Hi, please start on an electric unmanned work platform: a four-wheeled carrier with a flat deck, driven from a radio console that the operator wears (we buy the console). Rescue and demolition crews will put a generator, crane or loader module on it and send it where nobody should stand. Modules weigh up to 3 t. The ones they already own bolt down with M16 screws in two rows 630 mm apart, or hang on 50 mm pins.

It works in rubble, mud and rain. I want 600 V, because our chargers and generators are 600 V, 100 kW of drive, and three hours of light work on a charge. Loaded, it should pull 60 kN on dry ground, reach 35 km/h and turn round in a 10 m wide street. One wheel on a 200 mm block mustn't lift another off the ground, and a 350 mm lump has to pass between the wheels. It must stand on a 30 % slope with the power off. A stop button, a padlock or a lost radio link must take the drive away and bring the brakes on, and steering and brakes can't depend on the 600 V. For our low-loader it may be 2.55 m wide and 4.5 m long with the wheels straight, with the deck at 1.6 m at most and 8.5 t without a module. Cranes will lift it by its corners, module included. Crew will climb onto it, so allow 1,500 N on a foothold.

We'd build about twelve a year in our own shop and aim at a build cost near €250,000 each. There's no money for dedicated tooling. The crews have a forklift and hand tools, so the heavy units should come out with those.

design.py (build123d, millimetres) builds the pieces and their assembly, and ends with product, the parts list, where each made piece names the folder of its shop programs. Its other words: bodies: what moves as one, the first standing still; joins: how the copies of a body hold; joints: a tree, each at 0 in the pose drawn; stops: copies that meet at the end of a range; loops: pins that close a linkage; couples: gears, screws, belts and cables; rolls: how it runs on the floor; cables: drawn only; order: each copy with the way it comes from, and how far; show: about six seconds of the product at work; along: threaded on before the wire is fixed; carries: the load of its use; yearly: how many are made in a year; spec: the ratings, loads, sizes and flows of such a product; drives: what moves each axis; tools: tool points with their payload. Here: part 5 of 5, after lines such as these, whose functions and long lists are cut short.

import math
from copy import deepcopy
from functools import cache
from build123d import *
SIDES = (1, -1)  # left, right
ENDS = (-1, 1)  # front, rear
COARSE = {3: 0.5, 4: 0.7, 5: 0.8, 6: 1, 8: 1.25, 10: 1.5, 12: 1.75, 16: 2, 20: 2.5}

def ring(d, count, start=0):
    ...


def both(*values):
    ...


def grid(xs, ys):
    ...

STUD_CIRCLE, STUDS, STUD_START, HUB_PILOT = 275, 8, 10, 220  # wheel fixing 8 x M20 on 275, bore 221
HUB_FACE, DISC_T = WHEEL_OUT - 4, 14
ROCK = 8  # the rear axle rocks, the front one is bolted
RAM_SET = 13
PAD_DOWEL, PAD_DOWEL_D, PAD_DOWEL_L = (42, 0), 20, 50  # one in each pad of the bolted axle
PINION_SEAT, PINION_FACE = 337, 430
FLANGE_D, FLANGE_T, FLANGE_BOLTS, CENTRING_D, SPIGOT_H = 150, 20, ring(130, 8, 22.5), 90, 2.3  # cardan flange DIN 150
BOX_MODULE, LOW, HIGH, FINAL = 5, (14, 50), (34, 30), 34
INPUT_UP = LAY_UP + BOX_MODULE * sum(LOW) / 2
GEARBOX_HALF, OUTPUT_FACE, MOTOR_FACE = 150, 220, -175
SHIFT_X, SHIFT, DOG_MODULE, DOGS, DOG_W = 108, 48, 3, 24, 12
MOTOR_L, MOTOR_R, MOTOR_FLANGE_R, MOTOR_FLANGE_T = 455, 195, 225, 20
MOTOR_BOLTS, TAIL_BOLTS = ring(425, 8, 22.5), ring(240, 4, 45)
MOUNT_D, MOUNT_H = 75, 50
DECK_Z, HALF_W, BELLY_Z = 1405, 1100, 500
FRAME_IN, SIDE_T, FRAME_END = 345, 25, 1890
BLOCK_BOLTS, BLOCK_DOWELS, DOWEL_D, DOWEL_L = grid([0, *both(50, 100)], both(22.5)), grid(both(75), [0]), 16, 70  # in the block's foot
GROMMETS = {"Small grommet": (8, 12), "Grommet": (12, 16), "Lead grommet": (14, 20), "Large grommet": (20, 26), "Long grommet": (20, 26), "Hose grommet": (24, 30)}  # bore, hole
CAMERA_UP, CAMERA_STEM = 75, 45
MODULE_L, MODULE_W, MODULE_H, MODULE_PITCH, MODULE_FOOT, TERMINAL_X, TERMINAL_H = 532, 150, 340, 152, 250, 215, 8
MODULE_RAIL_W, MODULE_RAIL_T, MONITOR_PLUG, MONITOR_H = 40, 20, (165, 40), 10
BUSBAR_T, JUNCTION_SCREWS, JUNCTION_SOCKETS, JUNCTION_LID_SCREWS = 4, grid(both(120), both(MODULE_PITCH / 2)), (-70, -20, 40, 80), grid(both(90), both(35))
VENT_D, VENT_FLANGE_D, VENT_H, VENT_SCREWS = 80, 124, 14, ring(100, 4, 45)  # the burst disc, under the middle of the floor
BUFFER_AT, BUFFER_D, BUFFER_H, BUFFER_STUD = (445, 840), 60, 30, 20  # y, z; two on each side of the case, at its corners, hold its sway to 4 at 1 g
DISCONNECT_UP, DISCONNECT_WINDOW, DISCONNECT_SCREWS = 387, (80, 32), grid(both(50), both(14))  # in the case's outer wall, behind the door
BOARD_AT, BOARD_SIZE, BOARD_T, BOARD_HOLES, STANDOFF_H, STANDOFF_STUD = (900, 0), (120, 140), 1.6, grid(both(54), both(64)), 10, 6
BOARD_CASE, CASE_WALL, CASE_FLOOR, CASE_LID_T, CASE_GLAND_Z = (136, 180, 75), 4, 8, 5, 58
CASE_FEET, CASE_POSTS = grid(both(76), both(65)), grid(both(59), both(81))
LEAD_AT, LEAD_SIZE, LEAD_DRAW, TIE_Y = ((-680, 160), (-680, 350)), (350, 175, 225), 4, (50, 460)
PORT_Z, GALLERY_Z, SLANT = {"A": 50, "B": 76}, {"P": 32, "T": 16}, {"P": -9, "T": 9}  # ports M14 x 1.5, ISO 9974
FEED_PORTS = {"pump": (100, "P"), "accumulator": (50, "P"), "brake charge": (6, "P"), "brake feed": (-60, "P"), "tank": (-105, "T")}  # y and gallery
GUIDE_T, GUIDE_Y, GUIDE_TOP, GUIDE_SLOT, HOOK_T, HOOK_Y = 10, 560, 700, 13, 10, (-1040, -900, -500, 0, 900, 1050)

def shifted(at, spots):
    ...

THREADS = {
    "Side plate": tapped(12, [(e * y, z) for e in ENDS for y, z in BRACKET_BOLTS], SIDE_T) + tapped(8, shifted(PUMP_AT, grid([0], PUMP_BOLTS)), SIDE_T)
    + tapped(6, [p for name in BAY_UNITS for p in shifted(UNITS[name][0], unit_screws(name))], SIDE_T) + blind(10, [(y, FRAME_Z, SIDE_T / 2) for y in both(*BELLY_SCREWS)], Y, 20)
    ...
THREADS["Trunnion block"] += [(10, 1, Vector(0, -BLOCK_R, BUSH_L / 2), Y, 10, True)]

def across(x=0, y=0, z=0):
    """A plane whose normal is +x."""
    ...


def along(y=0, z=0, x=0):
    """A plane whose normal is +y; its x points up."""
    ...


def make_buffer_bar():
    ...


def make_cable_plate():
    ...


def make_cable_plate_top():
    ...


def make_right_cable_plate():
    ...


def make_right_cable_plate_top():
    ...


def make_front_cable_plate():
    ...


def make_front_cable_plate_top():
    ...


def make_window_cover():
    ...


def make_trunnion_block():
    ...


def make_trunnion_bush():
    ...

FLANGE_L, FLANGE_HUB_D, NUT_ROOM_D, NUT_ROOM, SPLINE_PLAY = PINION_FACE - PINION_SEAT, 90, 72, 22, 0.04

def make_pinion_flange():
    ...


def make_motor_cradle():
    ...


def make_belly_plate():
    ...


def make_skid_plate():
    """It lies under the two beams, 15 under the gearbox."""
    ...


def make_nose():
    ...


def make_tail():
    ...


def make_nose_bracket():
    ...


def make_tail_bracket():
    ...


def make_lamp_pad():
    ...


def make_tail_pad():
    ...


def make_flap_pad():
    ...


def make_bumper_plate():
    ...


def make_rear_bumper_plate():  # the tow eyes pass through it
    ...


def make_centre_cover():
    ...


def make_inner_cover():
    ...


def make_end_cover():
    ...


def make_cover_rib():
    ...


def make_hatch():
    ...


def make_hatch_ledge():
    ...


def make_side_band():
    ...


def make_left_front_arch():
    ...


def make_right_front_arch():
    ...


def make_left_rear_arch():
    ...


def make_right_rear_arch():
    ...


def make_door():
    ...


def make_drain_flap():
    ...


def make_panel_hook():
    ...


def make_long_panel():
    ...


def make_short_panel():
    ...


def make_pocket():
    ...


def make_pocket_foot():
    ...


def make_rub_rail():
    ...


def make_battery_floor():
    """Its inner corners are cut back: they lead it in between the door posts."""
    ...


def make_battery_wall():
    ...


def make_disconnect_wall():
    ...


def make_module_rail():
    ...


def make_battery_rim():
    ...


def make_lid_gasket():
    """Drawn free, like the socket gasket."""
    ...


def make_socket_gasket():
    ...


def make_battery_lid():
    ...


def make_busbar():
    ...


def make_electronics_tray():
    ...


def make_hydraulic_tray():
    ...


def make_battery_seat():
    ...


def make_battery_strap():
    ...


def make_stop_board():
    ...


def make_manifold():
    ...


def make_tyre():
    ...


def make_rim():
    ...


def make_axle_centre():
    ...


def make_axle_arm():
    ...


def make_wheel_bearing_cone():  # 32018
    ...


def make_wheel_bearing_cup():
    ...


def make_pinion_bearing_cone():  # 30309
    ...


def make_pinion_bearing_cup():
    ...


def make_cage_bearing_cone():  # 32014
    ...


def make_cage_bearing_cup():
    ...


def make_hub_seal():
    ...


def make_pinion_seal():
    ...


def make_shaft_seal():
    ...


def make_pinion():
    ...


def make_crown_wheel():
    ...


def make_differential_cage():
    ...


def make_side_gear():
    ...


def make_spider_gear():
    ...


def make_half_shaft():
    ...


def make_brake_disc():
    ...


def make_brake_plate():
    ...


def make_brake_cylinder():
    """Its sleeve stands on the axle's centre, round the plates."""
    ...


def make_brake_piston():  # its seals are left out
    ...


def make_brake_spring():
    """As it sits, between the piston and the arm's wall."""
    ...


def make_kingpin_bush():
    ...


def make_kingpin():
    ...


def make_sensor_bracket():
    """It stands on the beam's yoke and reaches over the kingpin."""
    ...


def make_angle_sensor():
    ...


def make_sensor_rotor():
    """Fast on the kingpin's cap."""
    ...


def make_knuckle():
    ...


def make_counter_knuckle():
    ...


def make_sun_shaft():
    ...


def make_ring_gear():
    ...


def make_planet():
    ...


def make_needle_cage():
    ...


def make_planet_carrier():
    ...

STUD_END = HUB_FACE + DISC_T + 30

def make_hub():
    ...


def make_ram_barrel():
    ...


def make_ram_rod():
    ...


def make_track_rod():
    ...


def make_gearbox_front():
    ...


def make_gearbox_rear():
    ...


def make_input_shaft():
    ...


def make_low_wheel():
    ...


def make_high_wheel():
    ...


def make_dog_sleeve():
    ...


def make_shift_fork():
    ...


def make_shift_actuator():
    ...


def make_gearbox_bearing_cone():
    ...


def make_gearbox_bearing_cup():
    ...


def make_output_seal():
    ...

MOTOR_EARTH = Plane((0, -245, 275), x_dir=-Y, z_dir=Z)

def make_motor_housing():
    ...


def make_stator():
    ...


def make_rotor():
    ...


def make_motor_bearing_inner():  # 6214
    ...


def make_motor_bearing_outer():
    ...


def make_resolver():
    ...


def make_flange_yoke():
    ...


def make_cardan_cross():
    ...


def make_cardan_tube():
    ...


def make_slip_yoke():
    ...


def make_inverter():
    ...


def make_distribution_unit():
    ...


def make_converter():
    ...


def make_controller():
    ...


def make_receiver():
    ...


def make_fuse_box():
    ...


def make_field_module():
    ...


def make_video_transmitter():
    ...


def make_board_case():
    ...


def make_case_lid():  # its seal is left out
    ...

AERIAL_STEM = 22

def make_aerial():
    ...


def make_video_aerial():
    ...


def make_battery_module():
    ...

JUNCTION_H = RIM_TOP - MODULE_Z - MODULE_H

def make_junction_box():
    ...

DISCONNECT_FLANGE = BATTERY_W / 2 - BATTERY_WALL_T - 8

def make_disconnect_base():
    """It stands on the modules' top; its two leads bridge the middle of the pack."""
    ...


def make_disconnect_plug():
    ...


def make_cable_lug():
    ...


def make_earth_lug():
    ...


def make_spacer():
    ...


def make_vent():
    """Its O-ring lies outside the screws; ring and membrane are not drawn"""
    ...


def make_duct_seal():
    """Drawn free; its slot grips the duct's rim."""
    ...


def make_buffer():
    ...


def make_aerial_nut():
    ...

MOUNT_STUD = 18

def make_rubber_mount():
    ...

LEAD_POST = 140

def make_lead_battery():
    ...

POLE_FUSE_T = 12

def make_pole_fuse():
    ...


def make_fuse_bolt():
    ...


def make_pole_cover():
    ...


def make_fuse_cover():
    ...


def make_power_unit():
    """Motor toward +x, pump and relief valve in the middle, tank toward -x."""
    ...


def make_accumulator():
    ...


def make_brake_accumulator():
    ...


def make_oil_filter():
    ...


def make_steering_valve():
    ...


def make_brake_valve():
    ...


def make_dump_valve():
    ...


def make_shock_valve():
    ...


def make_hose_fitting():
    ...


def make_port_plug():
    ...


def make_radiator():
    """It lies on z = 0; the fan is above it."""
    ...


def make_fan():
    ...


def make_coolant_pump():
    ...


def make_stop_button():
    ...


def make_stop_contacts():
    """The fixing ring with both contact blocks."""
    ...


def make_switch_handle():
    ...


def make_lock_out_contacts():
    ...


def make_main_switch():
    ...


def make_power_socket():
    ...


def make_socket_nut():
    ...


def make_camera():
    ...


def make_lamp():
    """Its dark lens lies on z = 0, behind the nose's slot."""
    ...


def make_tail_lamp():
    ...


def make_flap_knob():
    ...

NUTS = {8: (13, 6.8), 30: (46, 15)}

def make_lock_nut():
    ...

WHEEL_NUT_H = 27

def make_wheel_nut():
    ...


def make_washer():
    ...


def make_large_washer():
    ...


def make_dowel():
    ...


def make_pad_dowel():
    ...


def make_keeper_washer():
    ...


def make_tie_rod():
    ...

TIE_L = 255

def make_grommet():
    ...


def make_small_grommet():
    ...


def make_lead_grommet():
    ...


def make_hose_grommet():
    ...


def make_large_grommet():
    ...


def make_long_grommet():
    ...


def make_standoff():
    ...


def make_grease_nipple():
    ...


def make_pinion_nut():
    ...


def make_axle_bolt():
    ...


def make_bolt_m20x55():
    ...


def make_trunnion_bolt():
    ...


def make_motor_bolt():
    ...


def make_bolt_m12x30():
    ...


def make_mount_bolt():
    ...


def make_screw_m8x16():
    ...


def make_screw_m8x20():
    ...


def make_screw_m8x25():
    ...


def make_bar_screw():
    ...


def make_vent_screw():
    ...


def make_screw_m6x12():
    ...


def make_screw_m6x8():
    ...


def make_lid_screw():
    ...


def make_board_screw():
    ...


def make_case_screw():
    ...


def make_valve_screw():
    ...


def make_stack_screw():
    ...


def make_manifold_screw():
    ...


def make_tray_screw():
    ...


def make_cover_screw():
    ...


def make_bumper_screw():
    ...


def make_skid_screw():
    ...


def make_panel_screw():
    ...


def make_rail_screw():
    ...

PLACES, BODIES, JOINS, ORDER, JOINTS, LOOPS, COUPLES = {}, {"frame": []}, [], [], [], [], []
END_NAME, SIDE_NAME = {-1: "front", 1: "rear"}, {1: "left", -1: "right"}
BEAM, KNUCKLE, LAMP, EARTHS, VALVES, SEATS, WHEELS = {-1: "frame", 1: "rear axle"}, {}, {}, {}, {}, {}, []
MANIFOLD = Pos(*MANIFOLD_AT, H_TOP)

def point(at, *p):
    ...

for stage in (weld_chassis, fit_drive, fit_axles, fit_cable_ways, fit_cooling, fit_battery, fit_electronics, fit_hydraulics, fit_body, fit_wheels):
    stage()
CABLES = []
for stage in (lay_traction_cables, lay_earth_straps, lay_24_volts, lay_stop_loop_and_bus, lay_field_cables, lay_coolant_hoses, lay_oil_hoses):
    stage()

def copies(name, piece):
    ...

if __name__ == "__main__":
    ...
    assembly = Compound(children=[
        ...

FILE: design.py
        *copies("Low wheel", make_low_wheel()),  # Low wheel
        *copies("High wheel", make_high_wheel()),  # High wheel
        *copies("Input shaft", make_input_shaft()),  # Input shaft
        *copies("Dog sleeve", make_dog_sleeve()),  # Dog sleeve
        *copies("Shift fork", make_shift_fork()),  # Shift fork
        *copies("Shift actuator", make_shift_actuator()),  # Shift actuator
        *copies("Gearbox front", make_gearbox_front()),  # Gearbox front
        *copies("Gearbox rear", make_gearbox_rear()),  # Gearbox rear
        *copies("Gearbox bearing cone", make_gearbox_bearing_cone()),  # Gearbox bearing cone
        *copies("Gearbox bearing cup", make_gearbox_bearing_cup()),  # Gearbox bearing cup
        *copies("Output seal", make_output_seal()),  # Output seal
        *copies("Stator", make_stator()),  # Stator
        *copies("Rotor", make_rotor()),  # Rotor
        *copies("Motor housing", make_motor_housing()),  # Motor housing
        *copies("Resolver", make_resolver()),  # Resolver
        *copies("Motor bearing inner", make_motor_bearing_inner()),  # Motor bearing inner
        *copies("Motor bearing outer", make_motor_bearing_outer()),  # Motor bearing outer
        *copies("Motor bolt", make_motor_bolt()),  # Motor bolt
        *copies("Motor cradle", make_motor_cradle()),  # Motor cradle
        *copies("Bolt M12x30", make_bolt_m12x30()),  # Bolt M12x30
        *copies("Rubber mount", make_rubber_mount()),  # Rubber mount
        *copies("Washer", make_washer()),  # Washer
        *copies("Bolt M20x55", make_bolt_m20x55()),  # Bolt M20x55
        *copies("Mount bolt", make_mount_bolt()),  # Mount bolt
        *copies("Earth lug", make_earth_lug()),  # Earth lug
        *copies("Screw M6x8", make_screw_m6x8()),  # Screw M6x8
        *copies("Flange yoke", make_flange_yoke()),  # Flange yoke
        *copies("Cardan cross", make_cardan_cross()),  # Cardan cross
        *copies("Cardan tube", make_cardan_tube()),  # Cardan tube
        *copies("Slip yoke", make_slip_yoke()),  # Slip yoke
        *copies("Pinion", make_pinion()),  # Pinion
        *copies("Crown wheel", make_crown_wheel()),  # Crown wheel
        *copies("Ram barrel", make_ram_barrel()),  # Ram barrel
        *copies("Ram rod", make_ram_rod()),  # Ram rod
        *copies("Axle centre", make_axle_centre()),  # Axle centre
        *copies("Differential cage", make_differential_cage()),  # Differential cage
        *copies("Spider gear", make_spider_gear()),  # Spider gear
        *copies("Pinion bearing cone", make_pinion_bearing_cone()),  # Pinion bearing cone
        *copies("Pinion bearing cup", make_pinion_bearing_cup()),  # Pinion bearing cup
        *copies("Pinion seal", make_pinion_seal()),  # Pinion seal
        *copies("Half shaft", make_half_shaft()),  # Half shaft
        *copies("Sun shaft", make_sun_shaft()),  # Sun shaft
        *copies("Planet carrier", make_planet_carrier()),  # Planet carrier
        *copies("Ring gear", make_ring_gear()),  # Ring gear
        *copies("Axle arm", make_axle_arm()),  # Axle arm
        *copies("Hub", make_hub()),  # Hub
        *copies("Side gear", make_side_gear()),  # Side gear
        *copies("Cage bearing cone", make_cage_bearing_cone()),  # Cage bearing cone
        *copies("Cage bearing cup", make_cage_bearing_cup()),  # Cage bearing cup
        *copies("Brake plate", make_brake_plate()),  # Brake plate
        *copies("Brake disc", make_brake_disc()),  # Brake disc
        *copies("Brake cylinder", make_brake_cylinder()),  # Brake cylinder
        *copies("Brake piston", make_brake_piston()),  # Brake piston
        *copies("Brake spring", make_brake_spring()),  # Brake spring
        *copies("Shaft seal", make_shaft_seal()),  # Shaft seal
        *copies("Kingpin bush", make_kingpin_bush()),  # Kingpin bush
        *copies("Kingpin", make_kingpin()),  # Kingpin
        *copies("Knuckle", make_knuckle()),  # Knuckle
        *copies("Track rod", make_track_rod()),  # Track rod
        *copies("Hub seal", make_hub_seal()),  # Hub seal
        *copies("Wheel bearing cone", make_wheel_bearing_cone()),  # Wheel bearing cone
        *copies("Wheel bearing cup", make_wheel_bearing_cup()),  # Wheel bearing cup
        *copies("Needle cage", make_needle_cage()),  # Needle cage
        *copies("Planet", make_planet()),  # Planet
        *copies("Angle sensor", make_angle_sensor()),  # Angle sensor
        *copies("Sensor bracket", make_sensor_bracket()),  # Sensor bracket
        *copies("Sensor rotor", make_sensor_rotor()),  # Sensor rotor
        *copies("Counter knuckle", make_counter_knuckle()),  # Counter knuckle
        *copies("Pinion flange", make_pinion_flange()),  # Pinion flange
        *copies("Pinion nut", make_pinion_nut()),  # Pinion nut
        *copies("Trunnion block", make_trunnion_block()),  # Trunnion block
        *copies("Trunnion bush", make_trunnion_bush()),  # Trunnion bush
        *copies("Grease nipple", make_grease_nipple()),  # Grease nipple
        *copies("Dowel", make_dowel()),  # Dowel
        *copies("Pad dowel", make_pad_dowel()),  # Pad dowel
        *copies("Keeper washer", make_keeper_washer()),  # Keeper washer
        *copies("Trunnion bolt", make_trunnion_bolt()),  # Trunnion bolt
        *copies("Axle bolt", make_axle_bolt()),  # Axle bolt
        *copies("Grommet", make_grommet()),  # Grommet
        *copies("Cable plate", make_cable_plate()),  # Cable plate
        *copies("Cable plate top", make_cable_plate_top()),  # Cable plate top
        *copies("Right cable plate", make_right_cable_plate()),  # Right cable plate
        *copies("Right cable plate top", make_right_cable_plate_top()),  # Right cable plate top
        *copies("Front cable plate", make_front_cable_plate()),  # Front cable plate
        *copies("Front cable plate top", make_front_cable_plate_top()),  # Front cable plate top
        *copies("Window cover", make_window_cover()),  # Window cover
        *copies("Small grommet", make_small_grommet()),  # Small grommet
        *copies("Lead grommet", make_lead_grommet()),  # Lead grommet
        *copies("Hose grommet", make_hose_grommet()),  # Hose grommet
        *copies("Large grommet", make_large_grommet()),  # Large grommet
        *copies("Screw M8x20", make_screw_m8x20()),  # Screw M8x20
        *copies("Long grommet", make_long_grommet()),  # Long grommet
        *copies("Radiator", make_radiator()),  # Radiator
        *copies("Fan", make_fan()),  # Fan
        *copies("Screw M8x16", make_screw_m8x16()),  # Screw M8x16
        *copies("Coolant pump", make_coolant_pump()),  # Coolant pump
        *copies("Field module", make_field_module()),  # Field module
        *copies("Video transmitter", make_video_transmitter()),  # Video transmitter
        *copies("Screw M6x12", make_screw_m6x12()),  # Screw M6x12
        *copies("Battery floor", make_battery_floor()),  # Battery floor
        *copies("Module rail", make_module_rail()),  # Module rail
        *copies("Battery wall", make_battery_wall()),  # Battery wall
        *copies("Disconnect wall", make_disconnect_wall()),  # Disconnect wall
        *copies("Battery rim", make_battery_rim()),  # Battery rim
        *copies("Vent", make_vent()),  # Vent
        *copies("Vent screw", make_vent_screw()),  # Vent screw
        *copies("Duct seal", make_duct_seal()),  # Duct seal
        *copies("Buffer", make_buffer()),  # Buffer
        *copies("Buffer bar", make_buffer_bar()),  # Buffer bar
        *copies("Bar screw", make_bar_screw()),  # Bar screw
        *copies("Battery module", make_battery_module()),  # Battery module
        *copies("Busbar", make_busbar()),  # Busbar
        *copies("Cable lug", make_cable_lug()),  # Cable lug
        *copies("Disconnect base", make_disconnect_base()),  # Disconnect base
        *copies("Disconnect plug", make_disconnect_plug()),  # Disconnect plug
        *copies("Junction box", make_junction_box()),  # Junction box
        *copies("Lid gasket", make_lid_gasket()),  # Lid gasket
        *copies("Socket gasket", make_socket_gasket()),  # Socket gasket
        *copies("Spacer", make_spacer()),  # Spacer
        *copies("Battery lid", make_battery_lid()),  # Battery lid
        *copies("Lid screw", make_lid_screw()),  # Lid screw
        *copies("Large washer", make_large_washer()),  # Large washer
        *copies("Electronics tray", make_electronics_tray()),  # Electronics tray
        *copies("Inverter", make_inverter()),  # Inverter
        *copies("Distribution unit", make_distribution_unit()),  # Distribution unit
        *copies("Converter", make_converter()),  # Converter
        *copies("Controller", make_controller()),  # Controller
        *copies("Receiver", make_receiver()),  # Receiver
        *copies("Standoff", make_standoff()),  # Standoff
        *copies("Stop board", make_stop_board()),  # Stop board
        *copies("Board screw", make_board_screw()),  # Board screw
        *copies("Board case", make_board_case()),  # Board case
        *copies("Case lid", make_case_lid()),  # Case lid
        *copies("Case screw", make_case_screw()),  # Case screw
        *copies("Manifold", make_manifold()),  # Manifold
        *copies("Steering valve", make_steering_valve()),  # Steering valve
        *copies("Brake valve", make_brake_valve()),  # Brake valve
        *copies("Dump valve", make_dump_valve()),  # Dump valve
        *copies("Shock valve", make_shock_valve()),  # Shock valve
        *copies("Valve screw", make_valve_screw()),  # Valve screw
        *copies("Stack screw", make_stack_screw()),  # Stack screw
        *copies("Hose fitting", make_hose_fitting()),  # Hose fitting
        *copies("Port plug", make_port_plug()),  # Port plug
        *copies("Hydraulic tray", make_hydraulic_tray()),  # Hydraulic tray
        *copies("Manifold screw", make_manifold_screw()),  # Manifold screw
        *copies("Power unit", make_power_unit()),  # Power unit
        *copies("Accumulator", make_accumulator()),  # Accumulator
        *copies("Brake accumulator", make_brake_accumulator()),  # Brake accumulator
        *copies("Oil filter", make_oil_filter()),  # Oil filter
        *copies("Fuse box", make_fuse_box()),  # Fuse box
        *copies("Battery seat", make_battery_seat()),  # Battery seat
        *copies("Lead battery", make_lead_battery()),  # Lead battery
        *copies("Pole fuse", make_pole_fuse()),  # Pole fuse
        *copies("Fuse bolt", make_fuse_bolt()),  # Fuse bolt
        *copies("Pole cover", make_pole_cover()),  # Pole cover
        *copies("Fuse cover", make_fuse_cover()),  # Fuse cover
        *copies("Tie rod", make_tie_rod()),  # Tie rod
        *copies("Battery strap", make_battery_strap()),  # Battery strap
        *copies("Lock nut", make_lock_nut()),  # Lock nut
        *copies("Tray screw", make_tray_screw()),  # Tray screw
        *copies("Belly plate", make_belly_plate()),  # Belly plate
        *copies("Skid plate", make_skid_plate()),  # Skid plate
        *copies("Skid screw", make_skid_screw()),  # Skid screw
        *copies("Cover screw", make_cover_screw()),  # Cover screw
        *copies("Bumper plate", make_bumper_plate()),  # Bumper plate
        *copies("Rear bumper plate", make_rear_bumper_plate()),  # Rear bumper plate
        *copies("Bumper screw", make_bumper_screw()),  # Bumper screw
        *copies("Camera", make_camera()),  # Camera
        *copies("Nose", make_nose()),  # Nose
        *copies("Nose bracket", make_nose_bracket()),  # Nose bracket
        *copies("Lamp pad", make_lamp_pad()),  # Lamp pad
        *copies("Lamp", make_lamp()),  # Lamp
        *copies("Tail", make_tail()),  # Tail
        *copies("Tail bracket", make_tail_bracket()),  # Tail bracket
        *copies("Tail pad", make_tail_pad()),  # Tail pad
        *copies("Tail lamp", make_tail_lamp()),  # Tail lamp
        *copies("Door", make_door()),  # Door
        *copies("Flap pad", make_flap_pad()),  # Flap pad
        *copies("Panel hook", make_panel_hook()),  # Panel hook
        *copies("Panel screw", make_panel_screw()),  # Panel screw
        *copies("Drain flap", make_drain_flap()),  # Drain flap
        *copies("Flap knob", make_flap_knob()),  # Flap knob
        *copies("Short panel", make_short_panel()),  # Short panel
        *copies("Pocket", make_pocket()),  # Pocket
        *copies("Pocket foot", make_pocket_foot()),  # Pocket foot
        *copies("Screw M8x25", make_screw_m8x25()),  # Screw M8x25
        *copies("Stop button", make_stop_button()),  # Stop button
        *copies("Stop contacts", make_stop_contacts()),  # Stop contacts
        *copies("Switch handle", make_switch_handle()),  # Switch handle
        *copies("Lock-out contacts", make_lock_out_contacts()),  # Lock-out contacts
        *copies("Main switch", make_main_switch()),  # Main switch
        *copies("Power socket", make_power_socket()),  # Power socket
        *copies("Socket nut", make_socket_nut()),  # Socket nut
        *copies("Rub rail", make_rub_rail()),  # Rub rail
        *copies("Long panel", make_long_panel()),  # Long panel
        *copies("Rail screw", make_rail_screw()),  # Rail screw
        *copies("Side band", make_side_band()),  # Side band
        *copies("Left front arch", make_left_front_arch()),  # Left front arch
        *copies("Left rear arch", make_left_rear_arch()),  # Left rear arch
        *copies("Right front arch", make_right_front_arch()),  # Right front arch
        *copies("Right rear arch", make_right_rear_arch()),  # Right rear arch
        *copies("Centre cover", make_centre_cover()),  # Centre cover
        *copies("Cover rib", make_cover_rib()),  # Cover rib
        *copies("Inner cover", make_inner_cover()),  # Inner cover
        *copies("Hatch ledge", make_hatch_ledge()),  # Hatch ledge
        *copies("Hatch", make_hatch()),  # Hatch
        *copies("Aerial", make_aerial()),  # Aerial
        *copies("Video aerial", make_video_aerial()),  # Video aerial
        *copies("Aerial nut", make_aerial_nut()),  # Aerial nut
        *copies("End cover", make_end_cover()),  # End cover
        *copies("Tyre", make_tyre()),  # Tyre
        *copies("Rim", make_rim()),  # Rim
        *copies("Wheel nut", make_wheel_nut()),  # Wheel nut
    ])

S355, S235 = "structural steel S355", "mild steel S235"
BLACK, DARK, GREY, LIGHT, SILVER, RED, YELLOW = (colour + " paint" for colour in ("#17181a", "#292a2c", "#3f4248", "#9a9da0", "#b2b4bc", "#c8283a", "#d2c01c"))
AXLE_UNIT = "steering drive axle, 8 t, 15.4:1, with hypoid and planetary reducers, spring-applied wet brakes, kingpin angle sensor and hydraulic steering cylinder 80/45 x 180"
GEARBOX_UNIT = "two-speed drop gearbox, 3.57:1 and 0.88:1, 1200 Nm in, with 24 V shift actuator and position switch"
MOTOR_UNIT = "liquid-cooled permanent-magnet traction motor, 600 V, 100 kW, 735 Nm, 1200 Nm peak, 2500 rpm, with resolver"
CARDAN_UNIT = "cardan shaft with sliding spline, flanges DIN 150, 750 long, 4400 Nm"
WHEEL_UNIT = "wheel: tyre 405/70-24 MPT on rim W13 x 24, 8 holes on 275"
COOLER_UNIT = "radiator 450 x 390 with expansion tank and axial fan 24 V 200 W"
DISCONNECT_UNIT = "manual service disconnect 750 V with fuse 315 A, interlock and two leads, IP67"
CASE_UNIT = "polycarbonate enclosure 136 x 180 x 80, IP67, with sealed clear lid, feet and twelve cable glands"


def thread(male, d, pitch, start, end):
    return {"male": male, "d": d, "pitch": pitch, "from": list(start), "to": list(end)}


def made(name, material, finish, shape=None):
    """shape names the piece that it is made like, in another finish."""
    shape = shape or name
    threads = [thread(False, d, pitch, at, at + way * depth) for d, pitch, at, way, depth, _ in THREADS.get(shape, [])]
    return {name: {"folder": shape.lower().replace(" ", "_"), "material": material, "finish": finish, **({"threads": threads} if threads else {})}}


def bought(unit, material, finish, *names, **more):
    return {name: {"bought": unit, "material": material, "finish": finish, **more} for name in names}


def holes(d, on, spots, depth):
    return [thread(False, d, COARSE[d], on.from_local_coords((x, y, 0)), on.from_local_coords((x, y, depth))) for x, y in spots]


def stem(male, d, pitch, z0, z1):
    return [thread(male, d, pitch, (0, 0, z0), (0, 0, z1))]


PIECES = {
    **made("Side plate", S355, BLACK),
    **made("Bulkhead", S355, BLACK),
    **made("Axle bridge", S355, BLACK),
    **made("Bridge rib", S355, BLACK),
    **made("End plate", S355, BLACK),
    **made("Belly beam", S355, BLACK),
    **made("Trunnion pad", S355, BLACK),
    **made("Hook rest", S355, BLACK),
    **made("Battery guide", S355, BLACK),
    **made("Buffer pad", S355, BLACK),
    **made("Bar seat", S355, BLACK),
    **made("Buffer bar", S355, BLACK),
    **made("Vent duct", S235, BLACK),
    **made("Top rail", S355, BLACK),
    **made("Edge rail", S355, BLACK),
    **made("Cross rail", S355, BLACK),
    **made("Box wall", S355, BLACK),
    **made("Box wing", S355, BLACK),
    **made("Arch wing", S355, BLACK),
    **made("Lug wing", S355, BLACK),
    **made("Box floor", S355, BLACK),
    **made("Shoulder floor", S355, BLACK),
    **made("Door post", S355, BLACK),
    **made("Battery support", S355, BLACK),
    **made("Tray support", S355, BLACK),
    **made("Hose guide", S355, BLACK),
    **made("Cable hook", S355, BLACK),
    **made("Generator arm", S355, BLACK),
    **made("Tray ledge", S355, BLACK),
    **made("Gearbox ledge", S355, BLACK),
    **made("Motor ledge", S355, BLACK),
    **made("Axle stool", S355, BLACK),
    **made("Axle seat", S355, BLACK),
    **made("Rock stop", S355, BLACK),
    **made("Tool boss", S355, BLACK),
    **made("Trunnion block", S355, BLACK),
    **made("Belly plate", S355, BLACK),
    **made("Skid plate", S355, BLACK),
    **made("Step", S235, DARK),
    **made("Counter step", S235, DARK),
    **made("Door", S235, DARK),
    **made("Drain flap", S235, DARK),
    **made("Flap pad", S235, DARK),
    **made("Panel hook", S235, DARK),
    **made("Long panel", S235, DARK),
    **made("Short panel", S235, DARK),
    **made("Centre cover", S235, GREY),
    **made("Inner cover", S235, GREY),
    **made("End cover", S235, GREY),
    **made("Cover rib", S235, GREY),
    **made("Hatch", S235, GREY),
    **made("Hatch ledge", S235, GREY),
    **made("Side band", S235, GREY),
    **made("Left front arch", S235, GREY),
    **made("Right front arch", S235, GREY),
    **made("Left rear arch", S235, GREY),
    **made("Right rear arch", S235, GREY),
    **made("Pocket", S235, BLACK),
    **made("Pocket foot", S235, BLACK),
    **made("Cable plate", S235, BLACK),
    **made("Cable plate top", S235, BLACK),
    **made("Right cable plate", S235, BLACK),
    **made("Right cable plate top", S235, BLACK),
    **made("Front cable plate", S235, BLACK),
    **made("Front cable plate top", S235, BLACK),
    **made("Window cover", S235, BLACK),
    **made("Motor cradle", S235, BLACK),
    **made("Battery seat", S235, BLACK),
    **made("Battery strap", S235, BLACK),
    **made("Battery floor", S235, LIGHT),
    **made("Battery wall", S235, LIGHT),
    **made("Disconnect wall", S235, LIGHT),
    **made("Module rail", S235, LIGHT),
    **made("Battery rim", S235, LIGHT),
    **made("Battery lid", S235, LIGHT),
    **made("Electronics tray", S235, LIGHT),
    **made("Hydraulic tray", S235, LIGHT),
    **made("Deck lug", S355, RED),
    **made("Nose lug", S355, RED),
    **made("Lamp pad", S235, SILVER),
    **made("Nose", S235, SILVER),
    **made("Tail", S235, GREY),
    **made("Tail bracket", S235, GREY, "Nose bracket"),
    **made("Tail pad", S235, GREY, "Lamp pad"),
    **made("Nose bracket", S235, SILVER),
    **made("Bumper plate", S355, GREY),
    **made("Rear bumper plate", S355, GREY),
    **made("Rub rail", S235, YELLOW),
    **made("Trunnion bush", "phosphor bronze", "bronze"),
    **made("Pinion flange", "alloy steel 42CrMo4", "blackened steel"),
    **made("Busbar", "copper", "tin"),
    **made("Lid gasket", "foam", "black rubber"),
    **made("Socket gasket", "foam", "black rubber"),
    **made("Stop board", "FR4", "green plastic"),
    **made("Manifold", "aluminium 6061-T6", "aluminium"),
    **bought(WHEEL_UNIT, "rubber", "#3f3d3a rubber", "Tyre", grams=98000),
    **bought(WHEEL_UNIT, "steel", "#565b61 paint", "Rim"),
    **bought(AXLE_UNIT, "ductile iron", BLACK, "Axle centre", "Axle arm", "Knuckle", "Counter knuckle", "Planet carrier"),
    **bought(AXLE_UNIT, "ductile iron", BLACK, "Hub", threads=[thread(True, 20, 1.5, (HUB_FACE + 2, y, z), (STUD_END, y, z)) for y, z in ring(STUD_CIRCLE, STUDS, STUD_START)]),
    **bought(AXLE_UNIT, "steel", BLACK, "Ram barrel", "Track rod", "Sensor bracket"),
    **bought(AXLE_UNIT, "steel", "chrome", "Ram rod"),
    **bought(AXLE_UNIT, "steel", "steel", "Pinion", threads=[thread(True, 30, 1.5, (0, PINION_FACE - NUT_ROOM - 2, 0), (0, PINION_FACE - 3, 0))]),
    **bought(AXLE_UNIT, "steel", "steel", "Crown wheel", "Differential cage", "Side gear", "Spider gear", "Half shaft", "Sun shaft", "Planet", "Ring gear", "Needle cage", "Kingpin", "Brake plate", "Brake cylinder", "Brake piston", "Brake spring",
             "Pinion bearing cone", "Pinion bearing cup", "Cage bearing cone", "Cage bearing cup", "Wheel bearing cone", "Wheel bearing cup"),
    **bought(AXLE_UNIT, "phosphor bronze", "bronze", "Kingpin bush", "Brake disc"),
    **bought(AXLE_UNIT, "rubber NBR", "black rubber", "Hub seal", "Pinion seal", "Shaft seal"),
    **bought(AXLE_UNIT, "PA6", "black plastic", "Angle sensor", "Sensor rotor"),
    **bought(GEARBOX_UNIT, "cast iron", "#4c5a66 paint", "Gearbox rear"),
    **bought(GEARBOX_UNIT, "cast iron", "#4c5a66 paint", "Gearbox front", threads=holes(12, along(MOTOR_FACE, INPUT_UP), MOTOR_BOLTS, -GEARBOX_HALF - MOTOR_FACE)),
    **bought(GEARBOX_UNIT, "steel", "steel", "Input shaft", "Layshaft", "Low wheel", "High wheel", "Dog sleeve", "Shift fork", "Gearbox bearing cone", "Gearbox bearing cup"),
    **bought(GEARBOX_UNIT, "steel", "steel", "Output shaft", threads=[t for y in (-OUTPUT_FACE, OUTPUT_FACE - FLANGE_T) for t in holes(12, along(y), FLANGE_BOLTS, FLANGE_T)]),
    **bought(GEARBOX_UNIT, "aluminium", "aluminium", "Shift actuator"),
    **bought(GEARBOX_UNIT, "rubber NBR", "black rubber", "Output seal"),
    **bought(MOTOR_UNIT, "aluminium", "aluminium", "Motor housing", threads=holes(12, along(-MOTOR_L), TAIL_BOLTS, 24) + holes(6, MOTOR_EARTH, [(0, 0)], -10)),
    **bought(MOTOR_UNIT, "steel", "copper", "Stator", "Resolver"),
    **bought(MOTOR_UNIT, "steel", "steel", "Rotor", "Motor bearing inner", "Motor bearing outer"),
    **bought(CARDAN_UNIT, "steel", BLACK, "Flange yoke", "Cardan cross", "Cardan tube", "Slip yoke"),
    **bought(COOLER_UNIT, "aluminium", "aluminium", "Radiator", grams=9500),
    **bought(COOLER_UNIT, "PA6", "black plastic", "Fan", grams=2600),
    **bought("coolant pump 24 V 80 W", "PA6", "black plastic", "Coolant pump", grams=1500),
    **bought("lithium-ion battery module 100 V 110 Ah with cell monitoring and thermistors", "aluminium", "#3b6ea5 paint", "Battery module", grams=72000,
             threads=holes(8, Plane.XY.offset(MODULE_H + TERMINAL_H - 16), grid(both(TERMINAL_X), [0]), 16) + holes(6, Plane.XY.offset(MODULE_H - 12), grid(both(JUNCTION_SCREWS[0][0]), [0]), 12)),
    **bought("battery junction box 750 V 300 A: management and protection board, two contactors and precharge", "PA6", "#e8741c plastic", "Junction box", grams=6500,
             threads=holes(6, Plane.XY.offset(JUNCTION_H), JUNCTION_LID_SCREWS, -10)),
    **bought("tubular cable lug 50 mm2, M8", "copper", "copper", "Cable lug"),
    **bought("tubular cable lug 16 mm2, M6", "copper", "copper", "Earth lug"),
    **bought(DISCONNECT_UNIT, "PA6", "#e8741c plastic", "Disconnect base", grams=450,
             threads=holes(6, across(DISCONNECT_FLANGE), shifted((0, DISCONNECT_UP - MODULE_RAIL_T - MODULE_H), DISCONNECT_SCREWS), 8)),
    **bought(DISCONNECT_UNIT, "PA6", "#e8741c plastic", "Disconnect plug", grams=400),
    **bought(CASE_UNIT, "PC", "#b9bcbe plastic", "Board case", threads=holes(4, Plane.XY.offset(BOARD_CASE[2]), CASE_POSTS, -10) + holes(4, Plane.XY.offset(CASE_FLOOR), BOARD_HOLES, -STANDOFF_STUD - 1)),
    **bought(CASE_UNIT, "PC", "clear", "Case lid"),
    **bought("low vehicle aerial for the remote's band, IP67, on a stem M20 x 1.5 with coaxial plug", "ASA", "black plastic", "Aerial", grams=200, threads=stem(True, 20, 1.5, 0, -AERIAL_STEM)),
    **bought("puck aerial 2.4 GHz, IP67, on a stem M20 x 1.5 with coaxial plug", "ASA", "black plastic", "Video aerial", grams=160, threads=stem(True, 20, 1.5, 0, -AERIAL_STEM)),
    **bought("spacer ring 6.4 x 10 x 2", "steel", "zinc steel", "Spacer"),
    **bought("battery burst disc, bore 80, opens at 50 mbar, with breathing membrane and O-ring, IP67", "aluminium", "aluminium", "Vent", threads=holes(6, Plane.XY, VENT_SCREWS, 2 - VENT_H)),
    **bought("push-on edge seal of silicone sponge, 25 wide and 16 high over a wall of 5, as a ring for a tube of 177.8", "foam", "#b5482f rubber", "Duct seal"),
    **bought("panel nut M20 x 1.5", "brass", "brass", "Aerial nut", threads=stem(False, 20, 1.5, 0, 5)),
    **bought("rubber buffer mount 75 x 50 M12, stud 18 mm and tapped hole", "steel", "black rubber", "Rubber mount", grams=480, threads=stem(True, 12, 1.75, 0, -MOUNT_STUD) + stem(False, 12, 1.75, MOUNT_H, MOUNT_H - 16)),
    **bought("rubber stop buffer 60 x 30, stud M10 x 20", "rubber NR", "black rubber", "Buffer", grams=170, threads=stem(True, 10, 1.5, 0, -BUFFER_STUD)),
    **bought("liquid-cooled traction inverter 600 V, 350 A peak, CAN, with two-channel safe torque off, IP67", "aluminium", "aluminium", "Inverter", grams=22000),
    **bought("power distribution unit 750 V 300 A with fuses, socket contactors on a coil supply of their own, interlock and insulation monitor, 24 V, CAN, IP67", "aluminium", "aluminium", "Distribution unit", grams=11000),
    **bought("liquid-cooled DC-DC converter 600 V to 28 V, 4 kW, IP67", "aluminium", "aluminium", "Converter", grams=9000),
    **bought("mobile machine controller 24 V, 3 CAN buses, tilt sensor, IP67", "aluminium", BLACK, "Controller", grams=1600),
    **bought("radio remote receiver 24 V, CAN, two-channel stop relay, socket for an outside aerial, IP67", "PA6", "#d9b310 plastic", "Receiver", grams=700),
    **bought("CAN input and output module 24 V with power plug 30 A and 20 M12 sockets, PWM outputs 3 A on a supply of their own, power outputs 10 A, IP67", "aluminium", BLACK, "Field module", grams=2400),
    **bought("video transmitter 24 V 15 W for two cameras, which it feeds, H.264 at 8 Mbit/s on 2.4 GHz, socket for an outside aerial, IP67", "aluminium", BLACK, "Video transmitter", grams=900),
    **bought("fuse box 24 V 250 A, IP67", "PA6", "black plastic", "Fuse box", grams=2200),
    **bought("sealed AGM lead-acid battery 12 V 110 Ah, terminals M8", "PP", "black plastic", "Lead battery", grams=30000,
             threads=holes(8, Plane.XY.offset(LEAD_SIZE[2] + TERMINAL_H), grid(both(LEAD_POST), [0]), -16)),
    **bought("cube fuse 58 V 250 A, breaking 10 kA, for a battery pole M8", "PA6", "black plastic", "Pole fuse", grams=25),
    **bought("insulating bolt M8 x 28 for a cube fuse", "steel", "zinc steel", "Fuse bolt", threads=stem(True, 8, 1.25, -POLE_FUSE_T, -16 - POLE_FUSE_T)),
    **bought("push-on pole cover for a screw and lug M8", "rubber EPDM", "black rubber", "Pole cover"),
    **bought("push-on pole cover for a cube fuse with bolt and lug M8", "rubber EPDM", "#c0281e rubber", "Fuse cover"),

    **bought("hydraulic power unit 24 V 4.5 kW, 19 l/min, with speed controller, line contactor, check valve, relief valve 120 bar, hand pump and tank 6 l", "steel", "#2d4f7c paint", "Power unit", grams=33000),
    **bought("diaphragm accumulator 4 l, 210 bar, precharge 80 bar, on a foot with two pressure sensors", "steel", BLACK, "Accumulator", grams=14000),
    **bought("diaphragm accumulator 0.75 l, 210 bar, precharge 45 bar, on a foot with check valve, drain screw and pressure sensor", "steel", BLACK, "Brake accumulator", grams=5000),
    **bought("pressure filter 10 micron, 210 bar", "aluminium", "#2d4f7c paint", "Oil filter", grams=2200),
    **bought("proportional 4/3 valve ISO 4401-03, closed centre, 9.5 l/min, coils 24 V 1.2 A, hand override", "steel", "blackened steel", "Steering valve", grams=2000),
    **bought("sandwich plate ISO 4401-03 with two shock valves 160 bar and two anti-cavitation valves", "steel", "zinc steel", "Shock valve", grams=1300),
    **bought("2/2 valve ISO 4401-03, open to tank without current, with orifice, coil 24 V 0.8 A, hand override", "steel", "blackened steel", "Dump valve", grams=1500),
    **bought("proportional 3-way pressure-reducing valve ISO 4401-03, 45 bar, to tank without current, coil 24 V 1.2 A, hand override", "steel", "blackened steel", "Brake valve", grams=1500),
    **bought("straight hose fitting M14 x 1.5 with face seal, ISO 9974-2", "steel", "zinc steel", "Hose fitting", threads=stem(True, 14, 1.5, 0, -11)),
    **bought("port plug M14 x 1.5 with face seal, ISO 9974-4", "steel", "zinc steel", "Port plug", threads=stem(True, 14, 1.5, 0, -11)),
    **bought("latching mushroom stop button, head 40, for a panel hole of 22, IP67", "PA6", "red plastic", "Stop button", grams=28, threads=stem(True, 22, 1.5, -3, -16)),
    **bought("fixing ring with two NC contact blocks for a 22 mm stop button", "PA6", "black plastic", "Stop contacts", grams=32, threads=stem(False, 22, 1.5, 0, -15)),
    **bought("rotary switch handle that takes a padlock, for a panel hole of 22, IP67", "PA6", "black plastic", "Switch handle", grams=70, threads=stem(True, 22, 1.5, -3, -16)),
    **bought("fixing ring with two sealed positive-break contact blocks for a 22 mm lock-out switch", "PA6", "black plastic", "Lock-out contacts", grams=32, threads=stem(False, 22, 1.5, 0, -15)),
    **bought("battery main switch 24 V 250 A with two early-break auxiliary contacts, for a 22 mm handle, IP67", "PA6", "black plastic", "Main switch", grams=450, threads=stem(False, 22, 1.5, 0, -15)),
    **bought("capped panel socket 750 V 80 A with interlock, M60 x 1.5", "PA6", "#303236 plastic", "Power socket", grams=450, threads=stem(True, 60, 1.5, 0, -24)),
    **bought("panel nut M60 x 1.5", "brass", "brass", "Socket nut", threads=stem(False, 60, 1.5, 0, 8)),
    **bought("sealed camera 24 V on a stem M20 x 1.5", "aluminium", GREY, "Camera", grams=220, threads=stem(True, 20, 1.5, 0, -CAMERA_STEM)),
    **bought("LED work lamp 24 V 30 W with smoked lens", "PC", "#08090b plastic", "Lamp", grams=1300),
    **bought("LED tail lamp 24 V 5 W with red lens", "PC", "#8c1218 plastic", "Tail lamp", grams=320),
    **bought("round knob 48 with stud M8 x 16", "steel", "#7c7e7c paint", "Flap knob", threads=stem(True, 8, 1.25, 0, -16)),
    **{name: {"bought": f"slit cable grommet, bore {bore}, for a hole of {hole} in {SIDE_T if name == 'Long grommet' else GUIDE_T} mm plate", "material": "rubber EPDM", "finish": "black rubber"}
       for name, (bore, hole) in GROMMETS.items()},
    **bought("male-female hexagon standoff M4 x 10 + 6", "brass", "brass", "Standoff", threads=stem(True, 4, 0.7, 0, -STANDOFF_STUD) + stem(False, 4, 0.7, STANDOFF_H, STANDOFF_H - 8)),
    **bought("grease nipple M10 x 1, DIN 71412 A", "steel", "zinc steel", "Grease nipple", threads=stem(True, 10, 1, 0, -5.5)),
    **bought("self-locking thin nut M30 x 1.5", "steel", "zinc steel", "Pinion nut", threads=stem(False, 30, 1.5, 0, NUTS[30][1])),
    **bought("wheel nut with swivel collar M20 x 1.5, DIN 74361 H", "steel", "blackened steel", "Wheel nut", threads=stem(False, 20, 1.5, 0, WHEEL_NUT_H)),
    "Lock nut": {"bought": "ISO7040 M8"},
    "Washer": {"bought": "ISO7089 M20"},
    "Large washer": {"bought": "heavy washer 13 x 30 x 6, DIN 7349", "material": "steel", "finish": "zinc steel"},
    "Dowel": {"bought": f"ISO2338 {DOWEL_D}x{DOWEL_L}"},
    **bought(f"hardened dowel pin {PAD_DOWEL_D} m6 x {PAD_DOWEL_L}, steel, ISO 8734", "steel", "steel", "Pad dowel"),
    **bought("wide washer M8, 8.4 x 24 x 2, ISO 7093", "steel", "zinc steel", "Keeper washer"),
    "Tie rod": {"bought": f"ROD M8x{TIE_L}"},
    "Axle bolt": {"bought": "ISO4762 M20x50"},
    "Bolt M20x55": {"bought": "ISO4762 M20x55"},
    "Trunnion bolt": {"bought": "ISO4762 M20x80"},
    "Motor bolt": {"bought": "ISO4762 M12x40"},
    "Bolt M12x30": {"bought": "ISO4762 M12x30"},
    "Mount bolt": {"bought": "ISO4762 M12x25"},
    "Screw M8x16": {"bought": "ISO4762 M8x16"},
    "Screw M8x20": {"bought": "ISO4762 M8x20"},
    "Screw M8x25": {"bought": "ISO4762 M8x25"},
    "Bar screw": {"bought": "ISO4762 M10x40"},
    "Vent screw": {"bought": "ISO4762 M6x20"},
    "Screw M6x12": {"bought": "ISO4762 M6x12"},
    "Screw M6x8": {"bought": "ISO7380 M6x8"},
    "Lid screw": {"bought": "ISO7380 M6x12"},
    "Board screw": {"bought": "ISO4762 M4x8"},
    "Case screw": {"bought": "ISO4762 M4x12"},
    "Valve screw": {"bought": "ISO4762 M5x50"},
    "Stack screw": {"bought": "ISO4762 M5x90"},
    "Manifold screw": {"bought": "ISO4762 M8x25"},
    "Tray screw": {"bought": "ISO4762 M10x20"},
    "Cover screw": {"bought": "ISO10642 M10x25", "finish": "blackened steel"},
    "Bumper screw": {"bought": "ISO10642 M12x35", "finish": GREY},
    "Skid screw": {"bought": "ISO10642 M12x35", "finish": "blackened steel"},
    "Panel screw": {"bought": "ISO7380 M8x16", "finish": DARK},
    "Rail screw": {"bought": "ISO7380 M8x20", "finish": YELLOW},
}
LOW_RATIO, MESH = LOW[1] / LOW[0], 0.96
RAM_AREA = math.pi * (80 ** 2 - 45 ** 2) / 4

product = {
    "name": "Modular unmanned ground vehicle",
    "yearly": 12,
    "pieces": PIECES,
    "bodies": BODIES,
    "joins": JOINS,
    "joints": JOINTS,
    "loops": LOOPS,
    "couples": COUPLES,
    "stops": [{"joint": "rock", "at": -s * ROCK, "between": [f"Axle arm-{n + 2}", f"Rock stop-{n}"]} for n, s in enumerate(SIDES, 1)],
    "rolls": {"along": [0, -1, 0], "wheels": WHEELS, "driven_by": "front left wheel"},  # all four wheels drive
    "drives": [
        {"joint": "traction", "by": ["Stator-1", "Rotor-1"], "rated": round(735 * LOW_RATIO * MESH), "peak": round(1200 * LOW_RATIO * MESH), "speed": round(2500 * 6 / LOW_RATIO), "brake": True},  # low range; the brakes sit in the axles
        *[{"joint": f"{END_NAME[e]} steering", "by": [f"Ram barrel-{n}", f"Ram rod-{n}"], "rated": round(9 * RAM_AREA, -3), "peak": round(12 * RAM_AREA, -3), "speed": 45} for n, e in enumerate(ENDS, 1)],  # at 90 and 120 bar
        {"joint": "range shift", "by": ["Shift actuator-1", "Shift fork-1"], "rated": 300, "peak": 500, "speed": 30},
    ],
    "tools": [{"on": "Centre cover-1", "at": [0, 0, DECK_Z], "payload_kg": 3000}],  # modules and tools of up to 3 t, taken as one load on the deck
    "carries": [{"on": ["Centre cover-1", "Inner cover-1", "Inner cover-2"], "newtons": 30000}],
    # Rails
    #   600 V, 170 A (250 A for 60 s): six modules in series with the fused service disconnect in their middle, junction box (contactors, precharge), distribution unit; orange 50 mm2, phases 70 mm2.
    #     The distribution unit also feeds the converter (7 A) and takes the charge socket, left, and the generator socket, right (80 A each, fused).
    #     A socket's contactor closes only when the stop board feeds its coil and its plug bridges the two pilot cores in the socket's cable.
    #     Neither pole is earthed; insulation monitor and interlock have their 24 V and CAN from the controller, which opens the battery's contactors on a fault.
    #     Straps of 16 mm2 bond battery case, electronics tray and motor to the chassis.
    #   24 V, 250 A: two lead batteries in series, a fuse of 250 A on the plus pole, main switch in the right pocket, fuse box; the converter (28 V, 143 A) keeps them up. Single cores of 50 mm2, one for each pole.
    #     The main switch's auxiliary contacts open the stop loop before its pole opens: the 600 V go off, and the converter with them.
    #   24 V field, 30 A: fuse box to the field module's power plug, 2 x 6 mm2.
    #   24 V control, 12 A: fuse box to stop board, 2 x 2.5 mm2; from there 3 A to the stop loop and the controller, which feeds receiver, distribution unit and trunk.
    #   24 V safe A, 7.5 A, and safe B, 5 A: from the stop board, each through the contacts of three force-guided relays in series.
    #   24 V coils, 1.2 A: from the stop board to the battery's contactors and the sockets' contactors; it is fed by safe B, or by the two charge relays.
    # Loads and inputs
    #   Traction motor (350 A peak): inverter, three orange phase cables; resolver and winding sensors: inverter, grey cable.
    #   Power unit (210 A while both axles steer): its speed controller, two cores from the fuse box; it runs as fast as the accumulator's pressure asks.
    #   Steering valves, two, and brake valves, two (1.2 A each), dump valve (0.8 A): field module, lower row, through the right side plate; these outputs draw on safe A alone.
    #   Shift actuator (3 A): field module, lower row, on safe B.
    #   Coolant pump (3.5 A), fan (8.5 A), both accumulators' pressure sensors: field module, lower row.
    #   Kingpin angle sensors, lamps (1.3 A each) and tail lamps: field module, upper row, through the bulkheads' notches.
    #   Cameras, front and rear: video transmitter (0.7 A from the field module's upper row), through the same notches; it sends to the console by its own aerial on the deck.
    #   Lock-out switch, stop buttons, left and right, main switch and the receiver's stop relay: two channels each, in series, on the stop board. The receiver has its aerial on the deck.
    #     Safe A feeds the valves and the inverter's first enable; safe B its second one, the pump's line contactor, the shift actuator and the coils.
    #     With a padlock on either switch, nothing can be started or charged.
    #     The charge plug's pilot comes to the stop board through the distribution unit and pulls the charge relays: they open both channels and feed the coils alone.
    #     So the battery charges with the drives safe and the console off, and the platform cannot drive away on its cable; a stop button still ends the charge.
    #     A stop cuts all four drives: torque is off, the pump stops, the dump valve empties the steering's accumulator, the shut valves hold the rams, and the springs apply the brakes.
    #     The board starts again only on a pulse from the controller, after a command from the console, and only if none of its contacts has welded.
    #   CAN: controller to inverter, junction box, distribution unit, receiver and field module. Cell monitoring: a ring from the junction box through the six modules.
    # To tow it without power, the hand pump and the valves' overrides release the brakes.
    "cables": CABLES,
    "order": ORDER,
    "show": [
        {"move": {"front steering": -RAM_SET, "rear steering": -RAM_SET}, "seconds": 0.5},
        {"move": {"traction": 3150}, "seconds": 2, "steady": True},
        {"move": {"front steering": 70, "rear steering": 70}, "seconds": 1.2},
        {"move": {"front steering": -95}, "seconds": 1.2},
        {"move": {"front steering": -RAM_SET, "rear steering": -RAM_SET}, "seconds": 0.8},
        {"move": {"range shift": SHIFT}, "seconds": 0.4},
        {"move": {"range shift": 0}, "seconds": 0.4},
        {"move": {"traction": 0}, "seconds": 1.5, "steady": True},
    ],
    "spec": {"grams": 7000000, "volts": 600, "watts": 100000, "run_hours": 3,
             "loads": [{"on": "Step-1", "newtons": 1500}, {"in": "Manifold-1", "bar": 160}],
             "flows": [{"of": "oil", "bar": 120, **{end: list(point(MANIFOLD, -30, FEED_PORTS[key][0], GALLERY_Z["P"])) for end, key in (("in", "pump"), ("out", "accumulator"))}, "bore": 3}]},
}
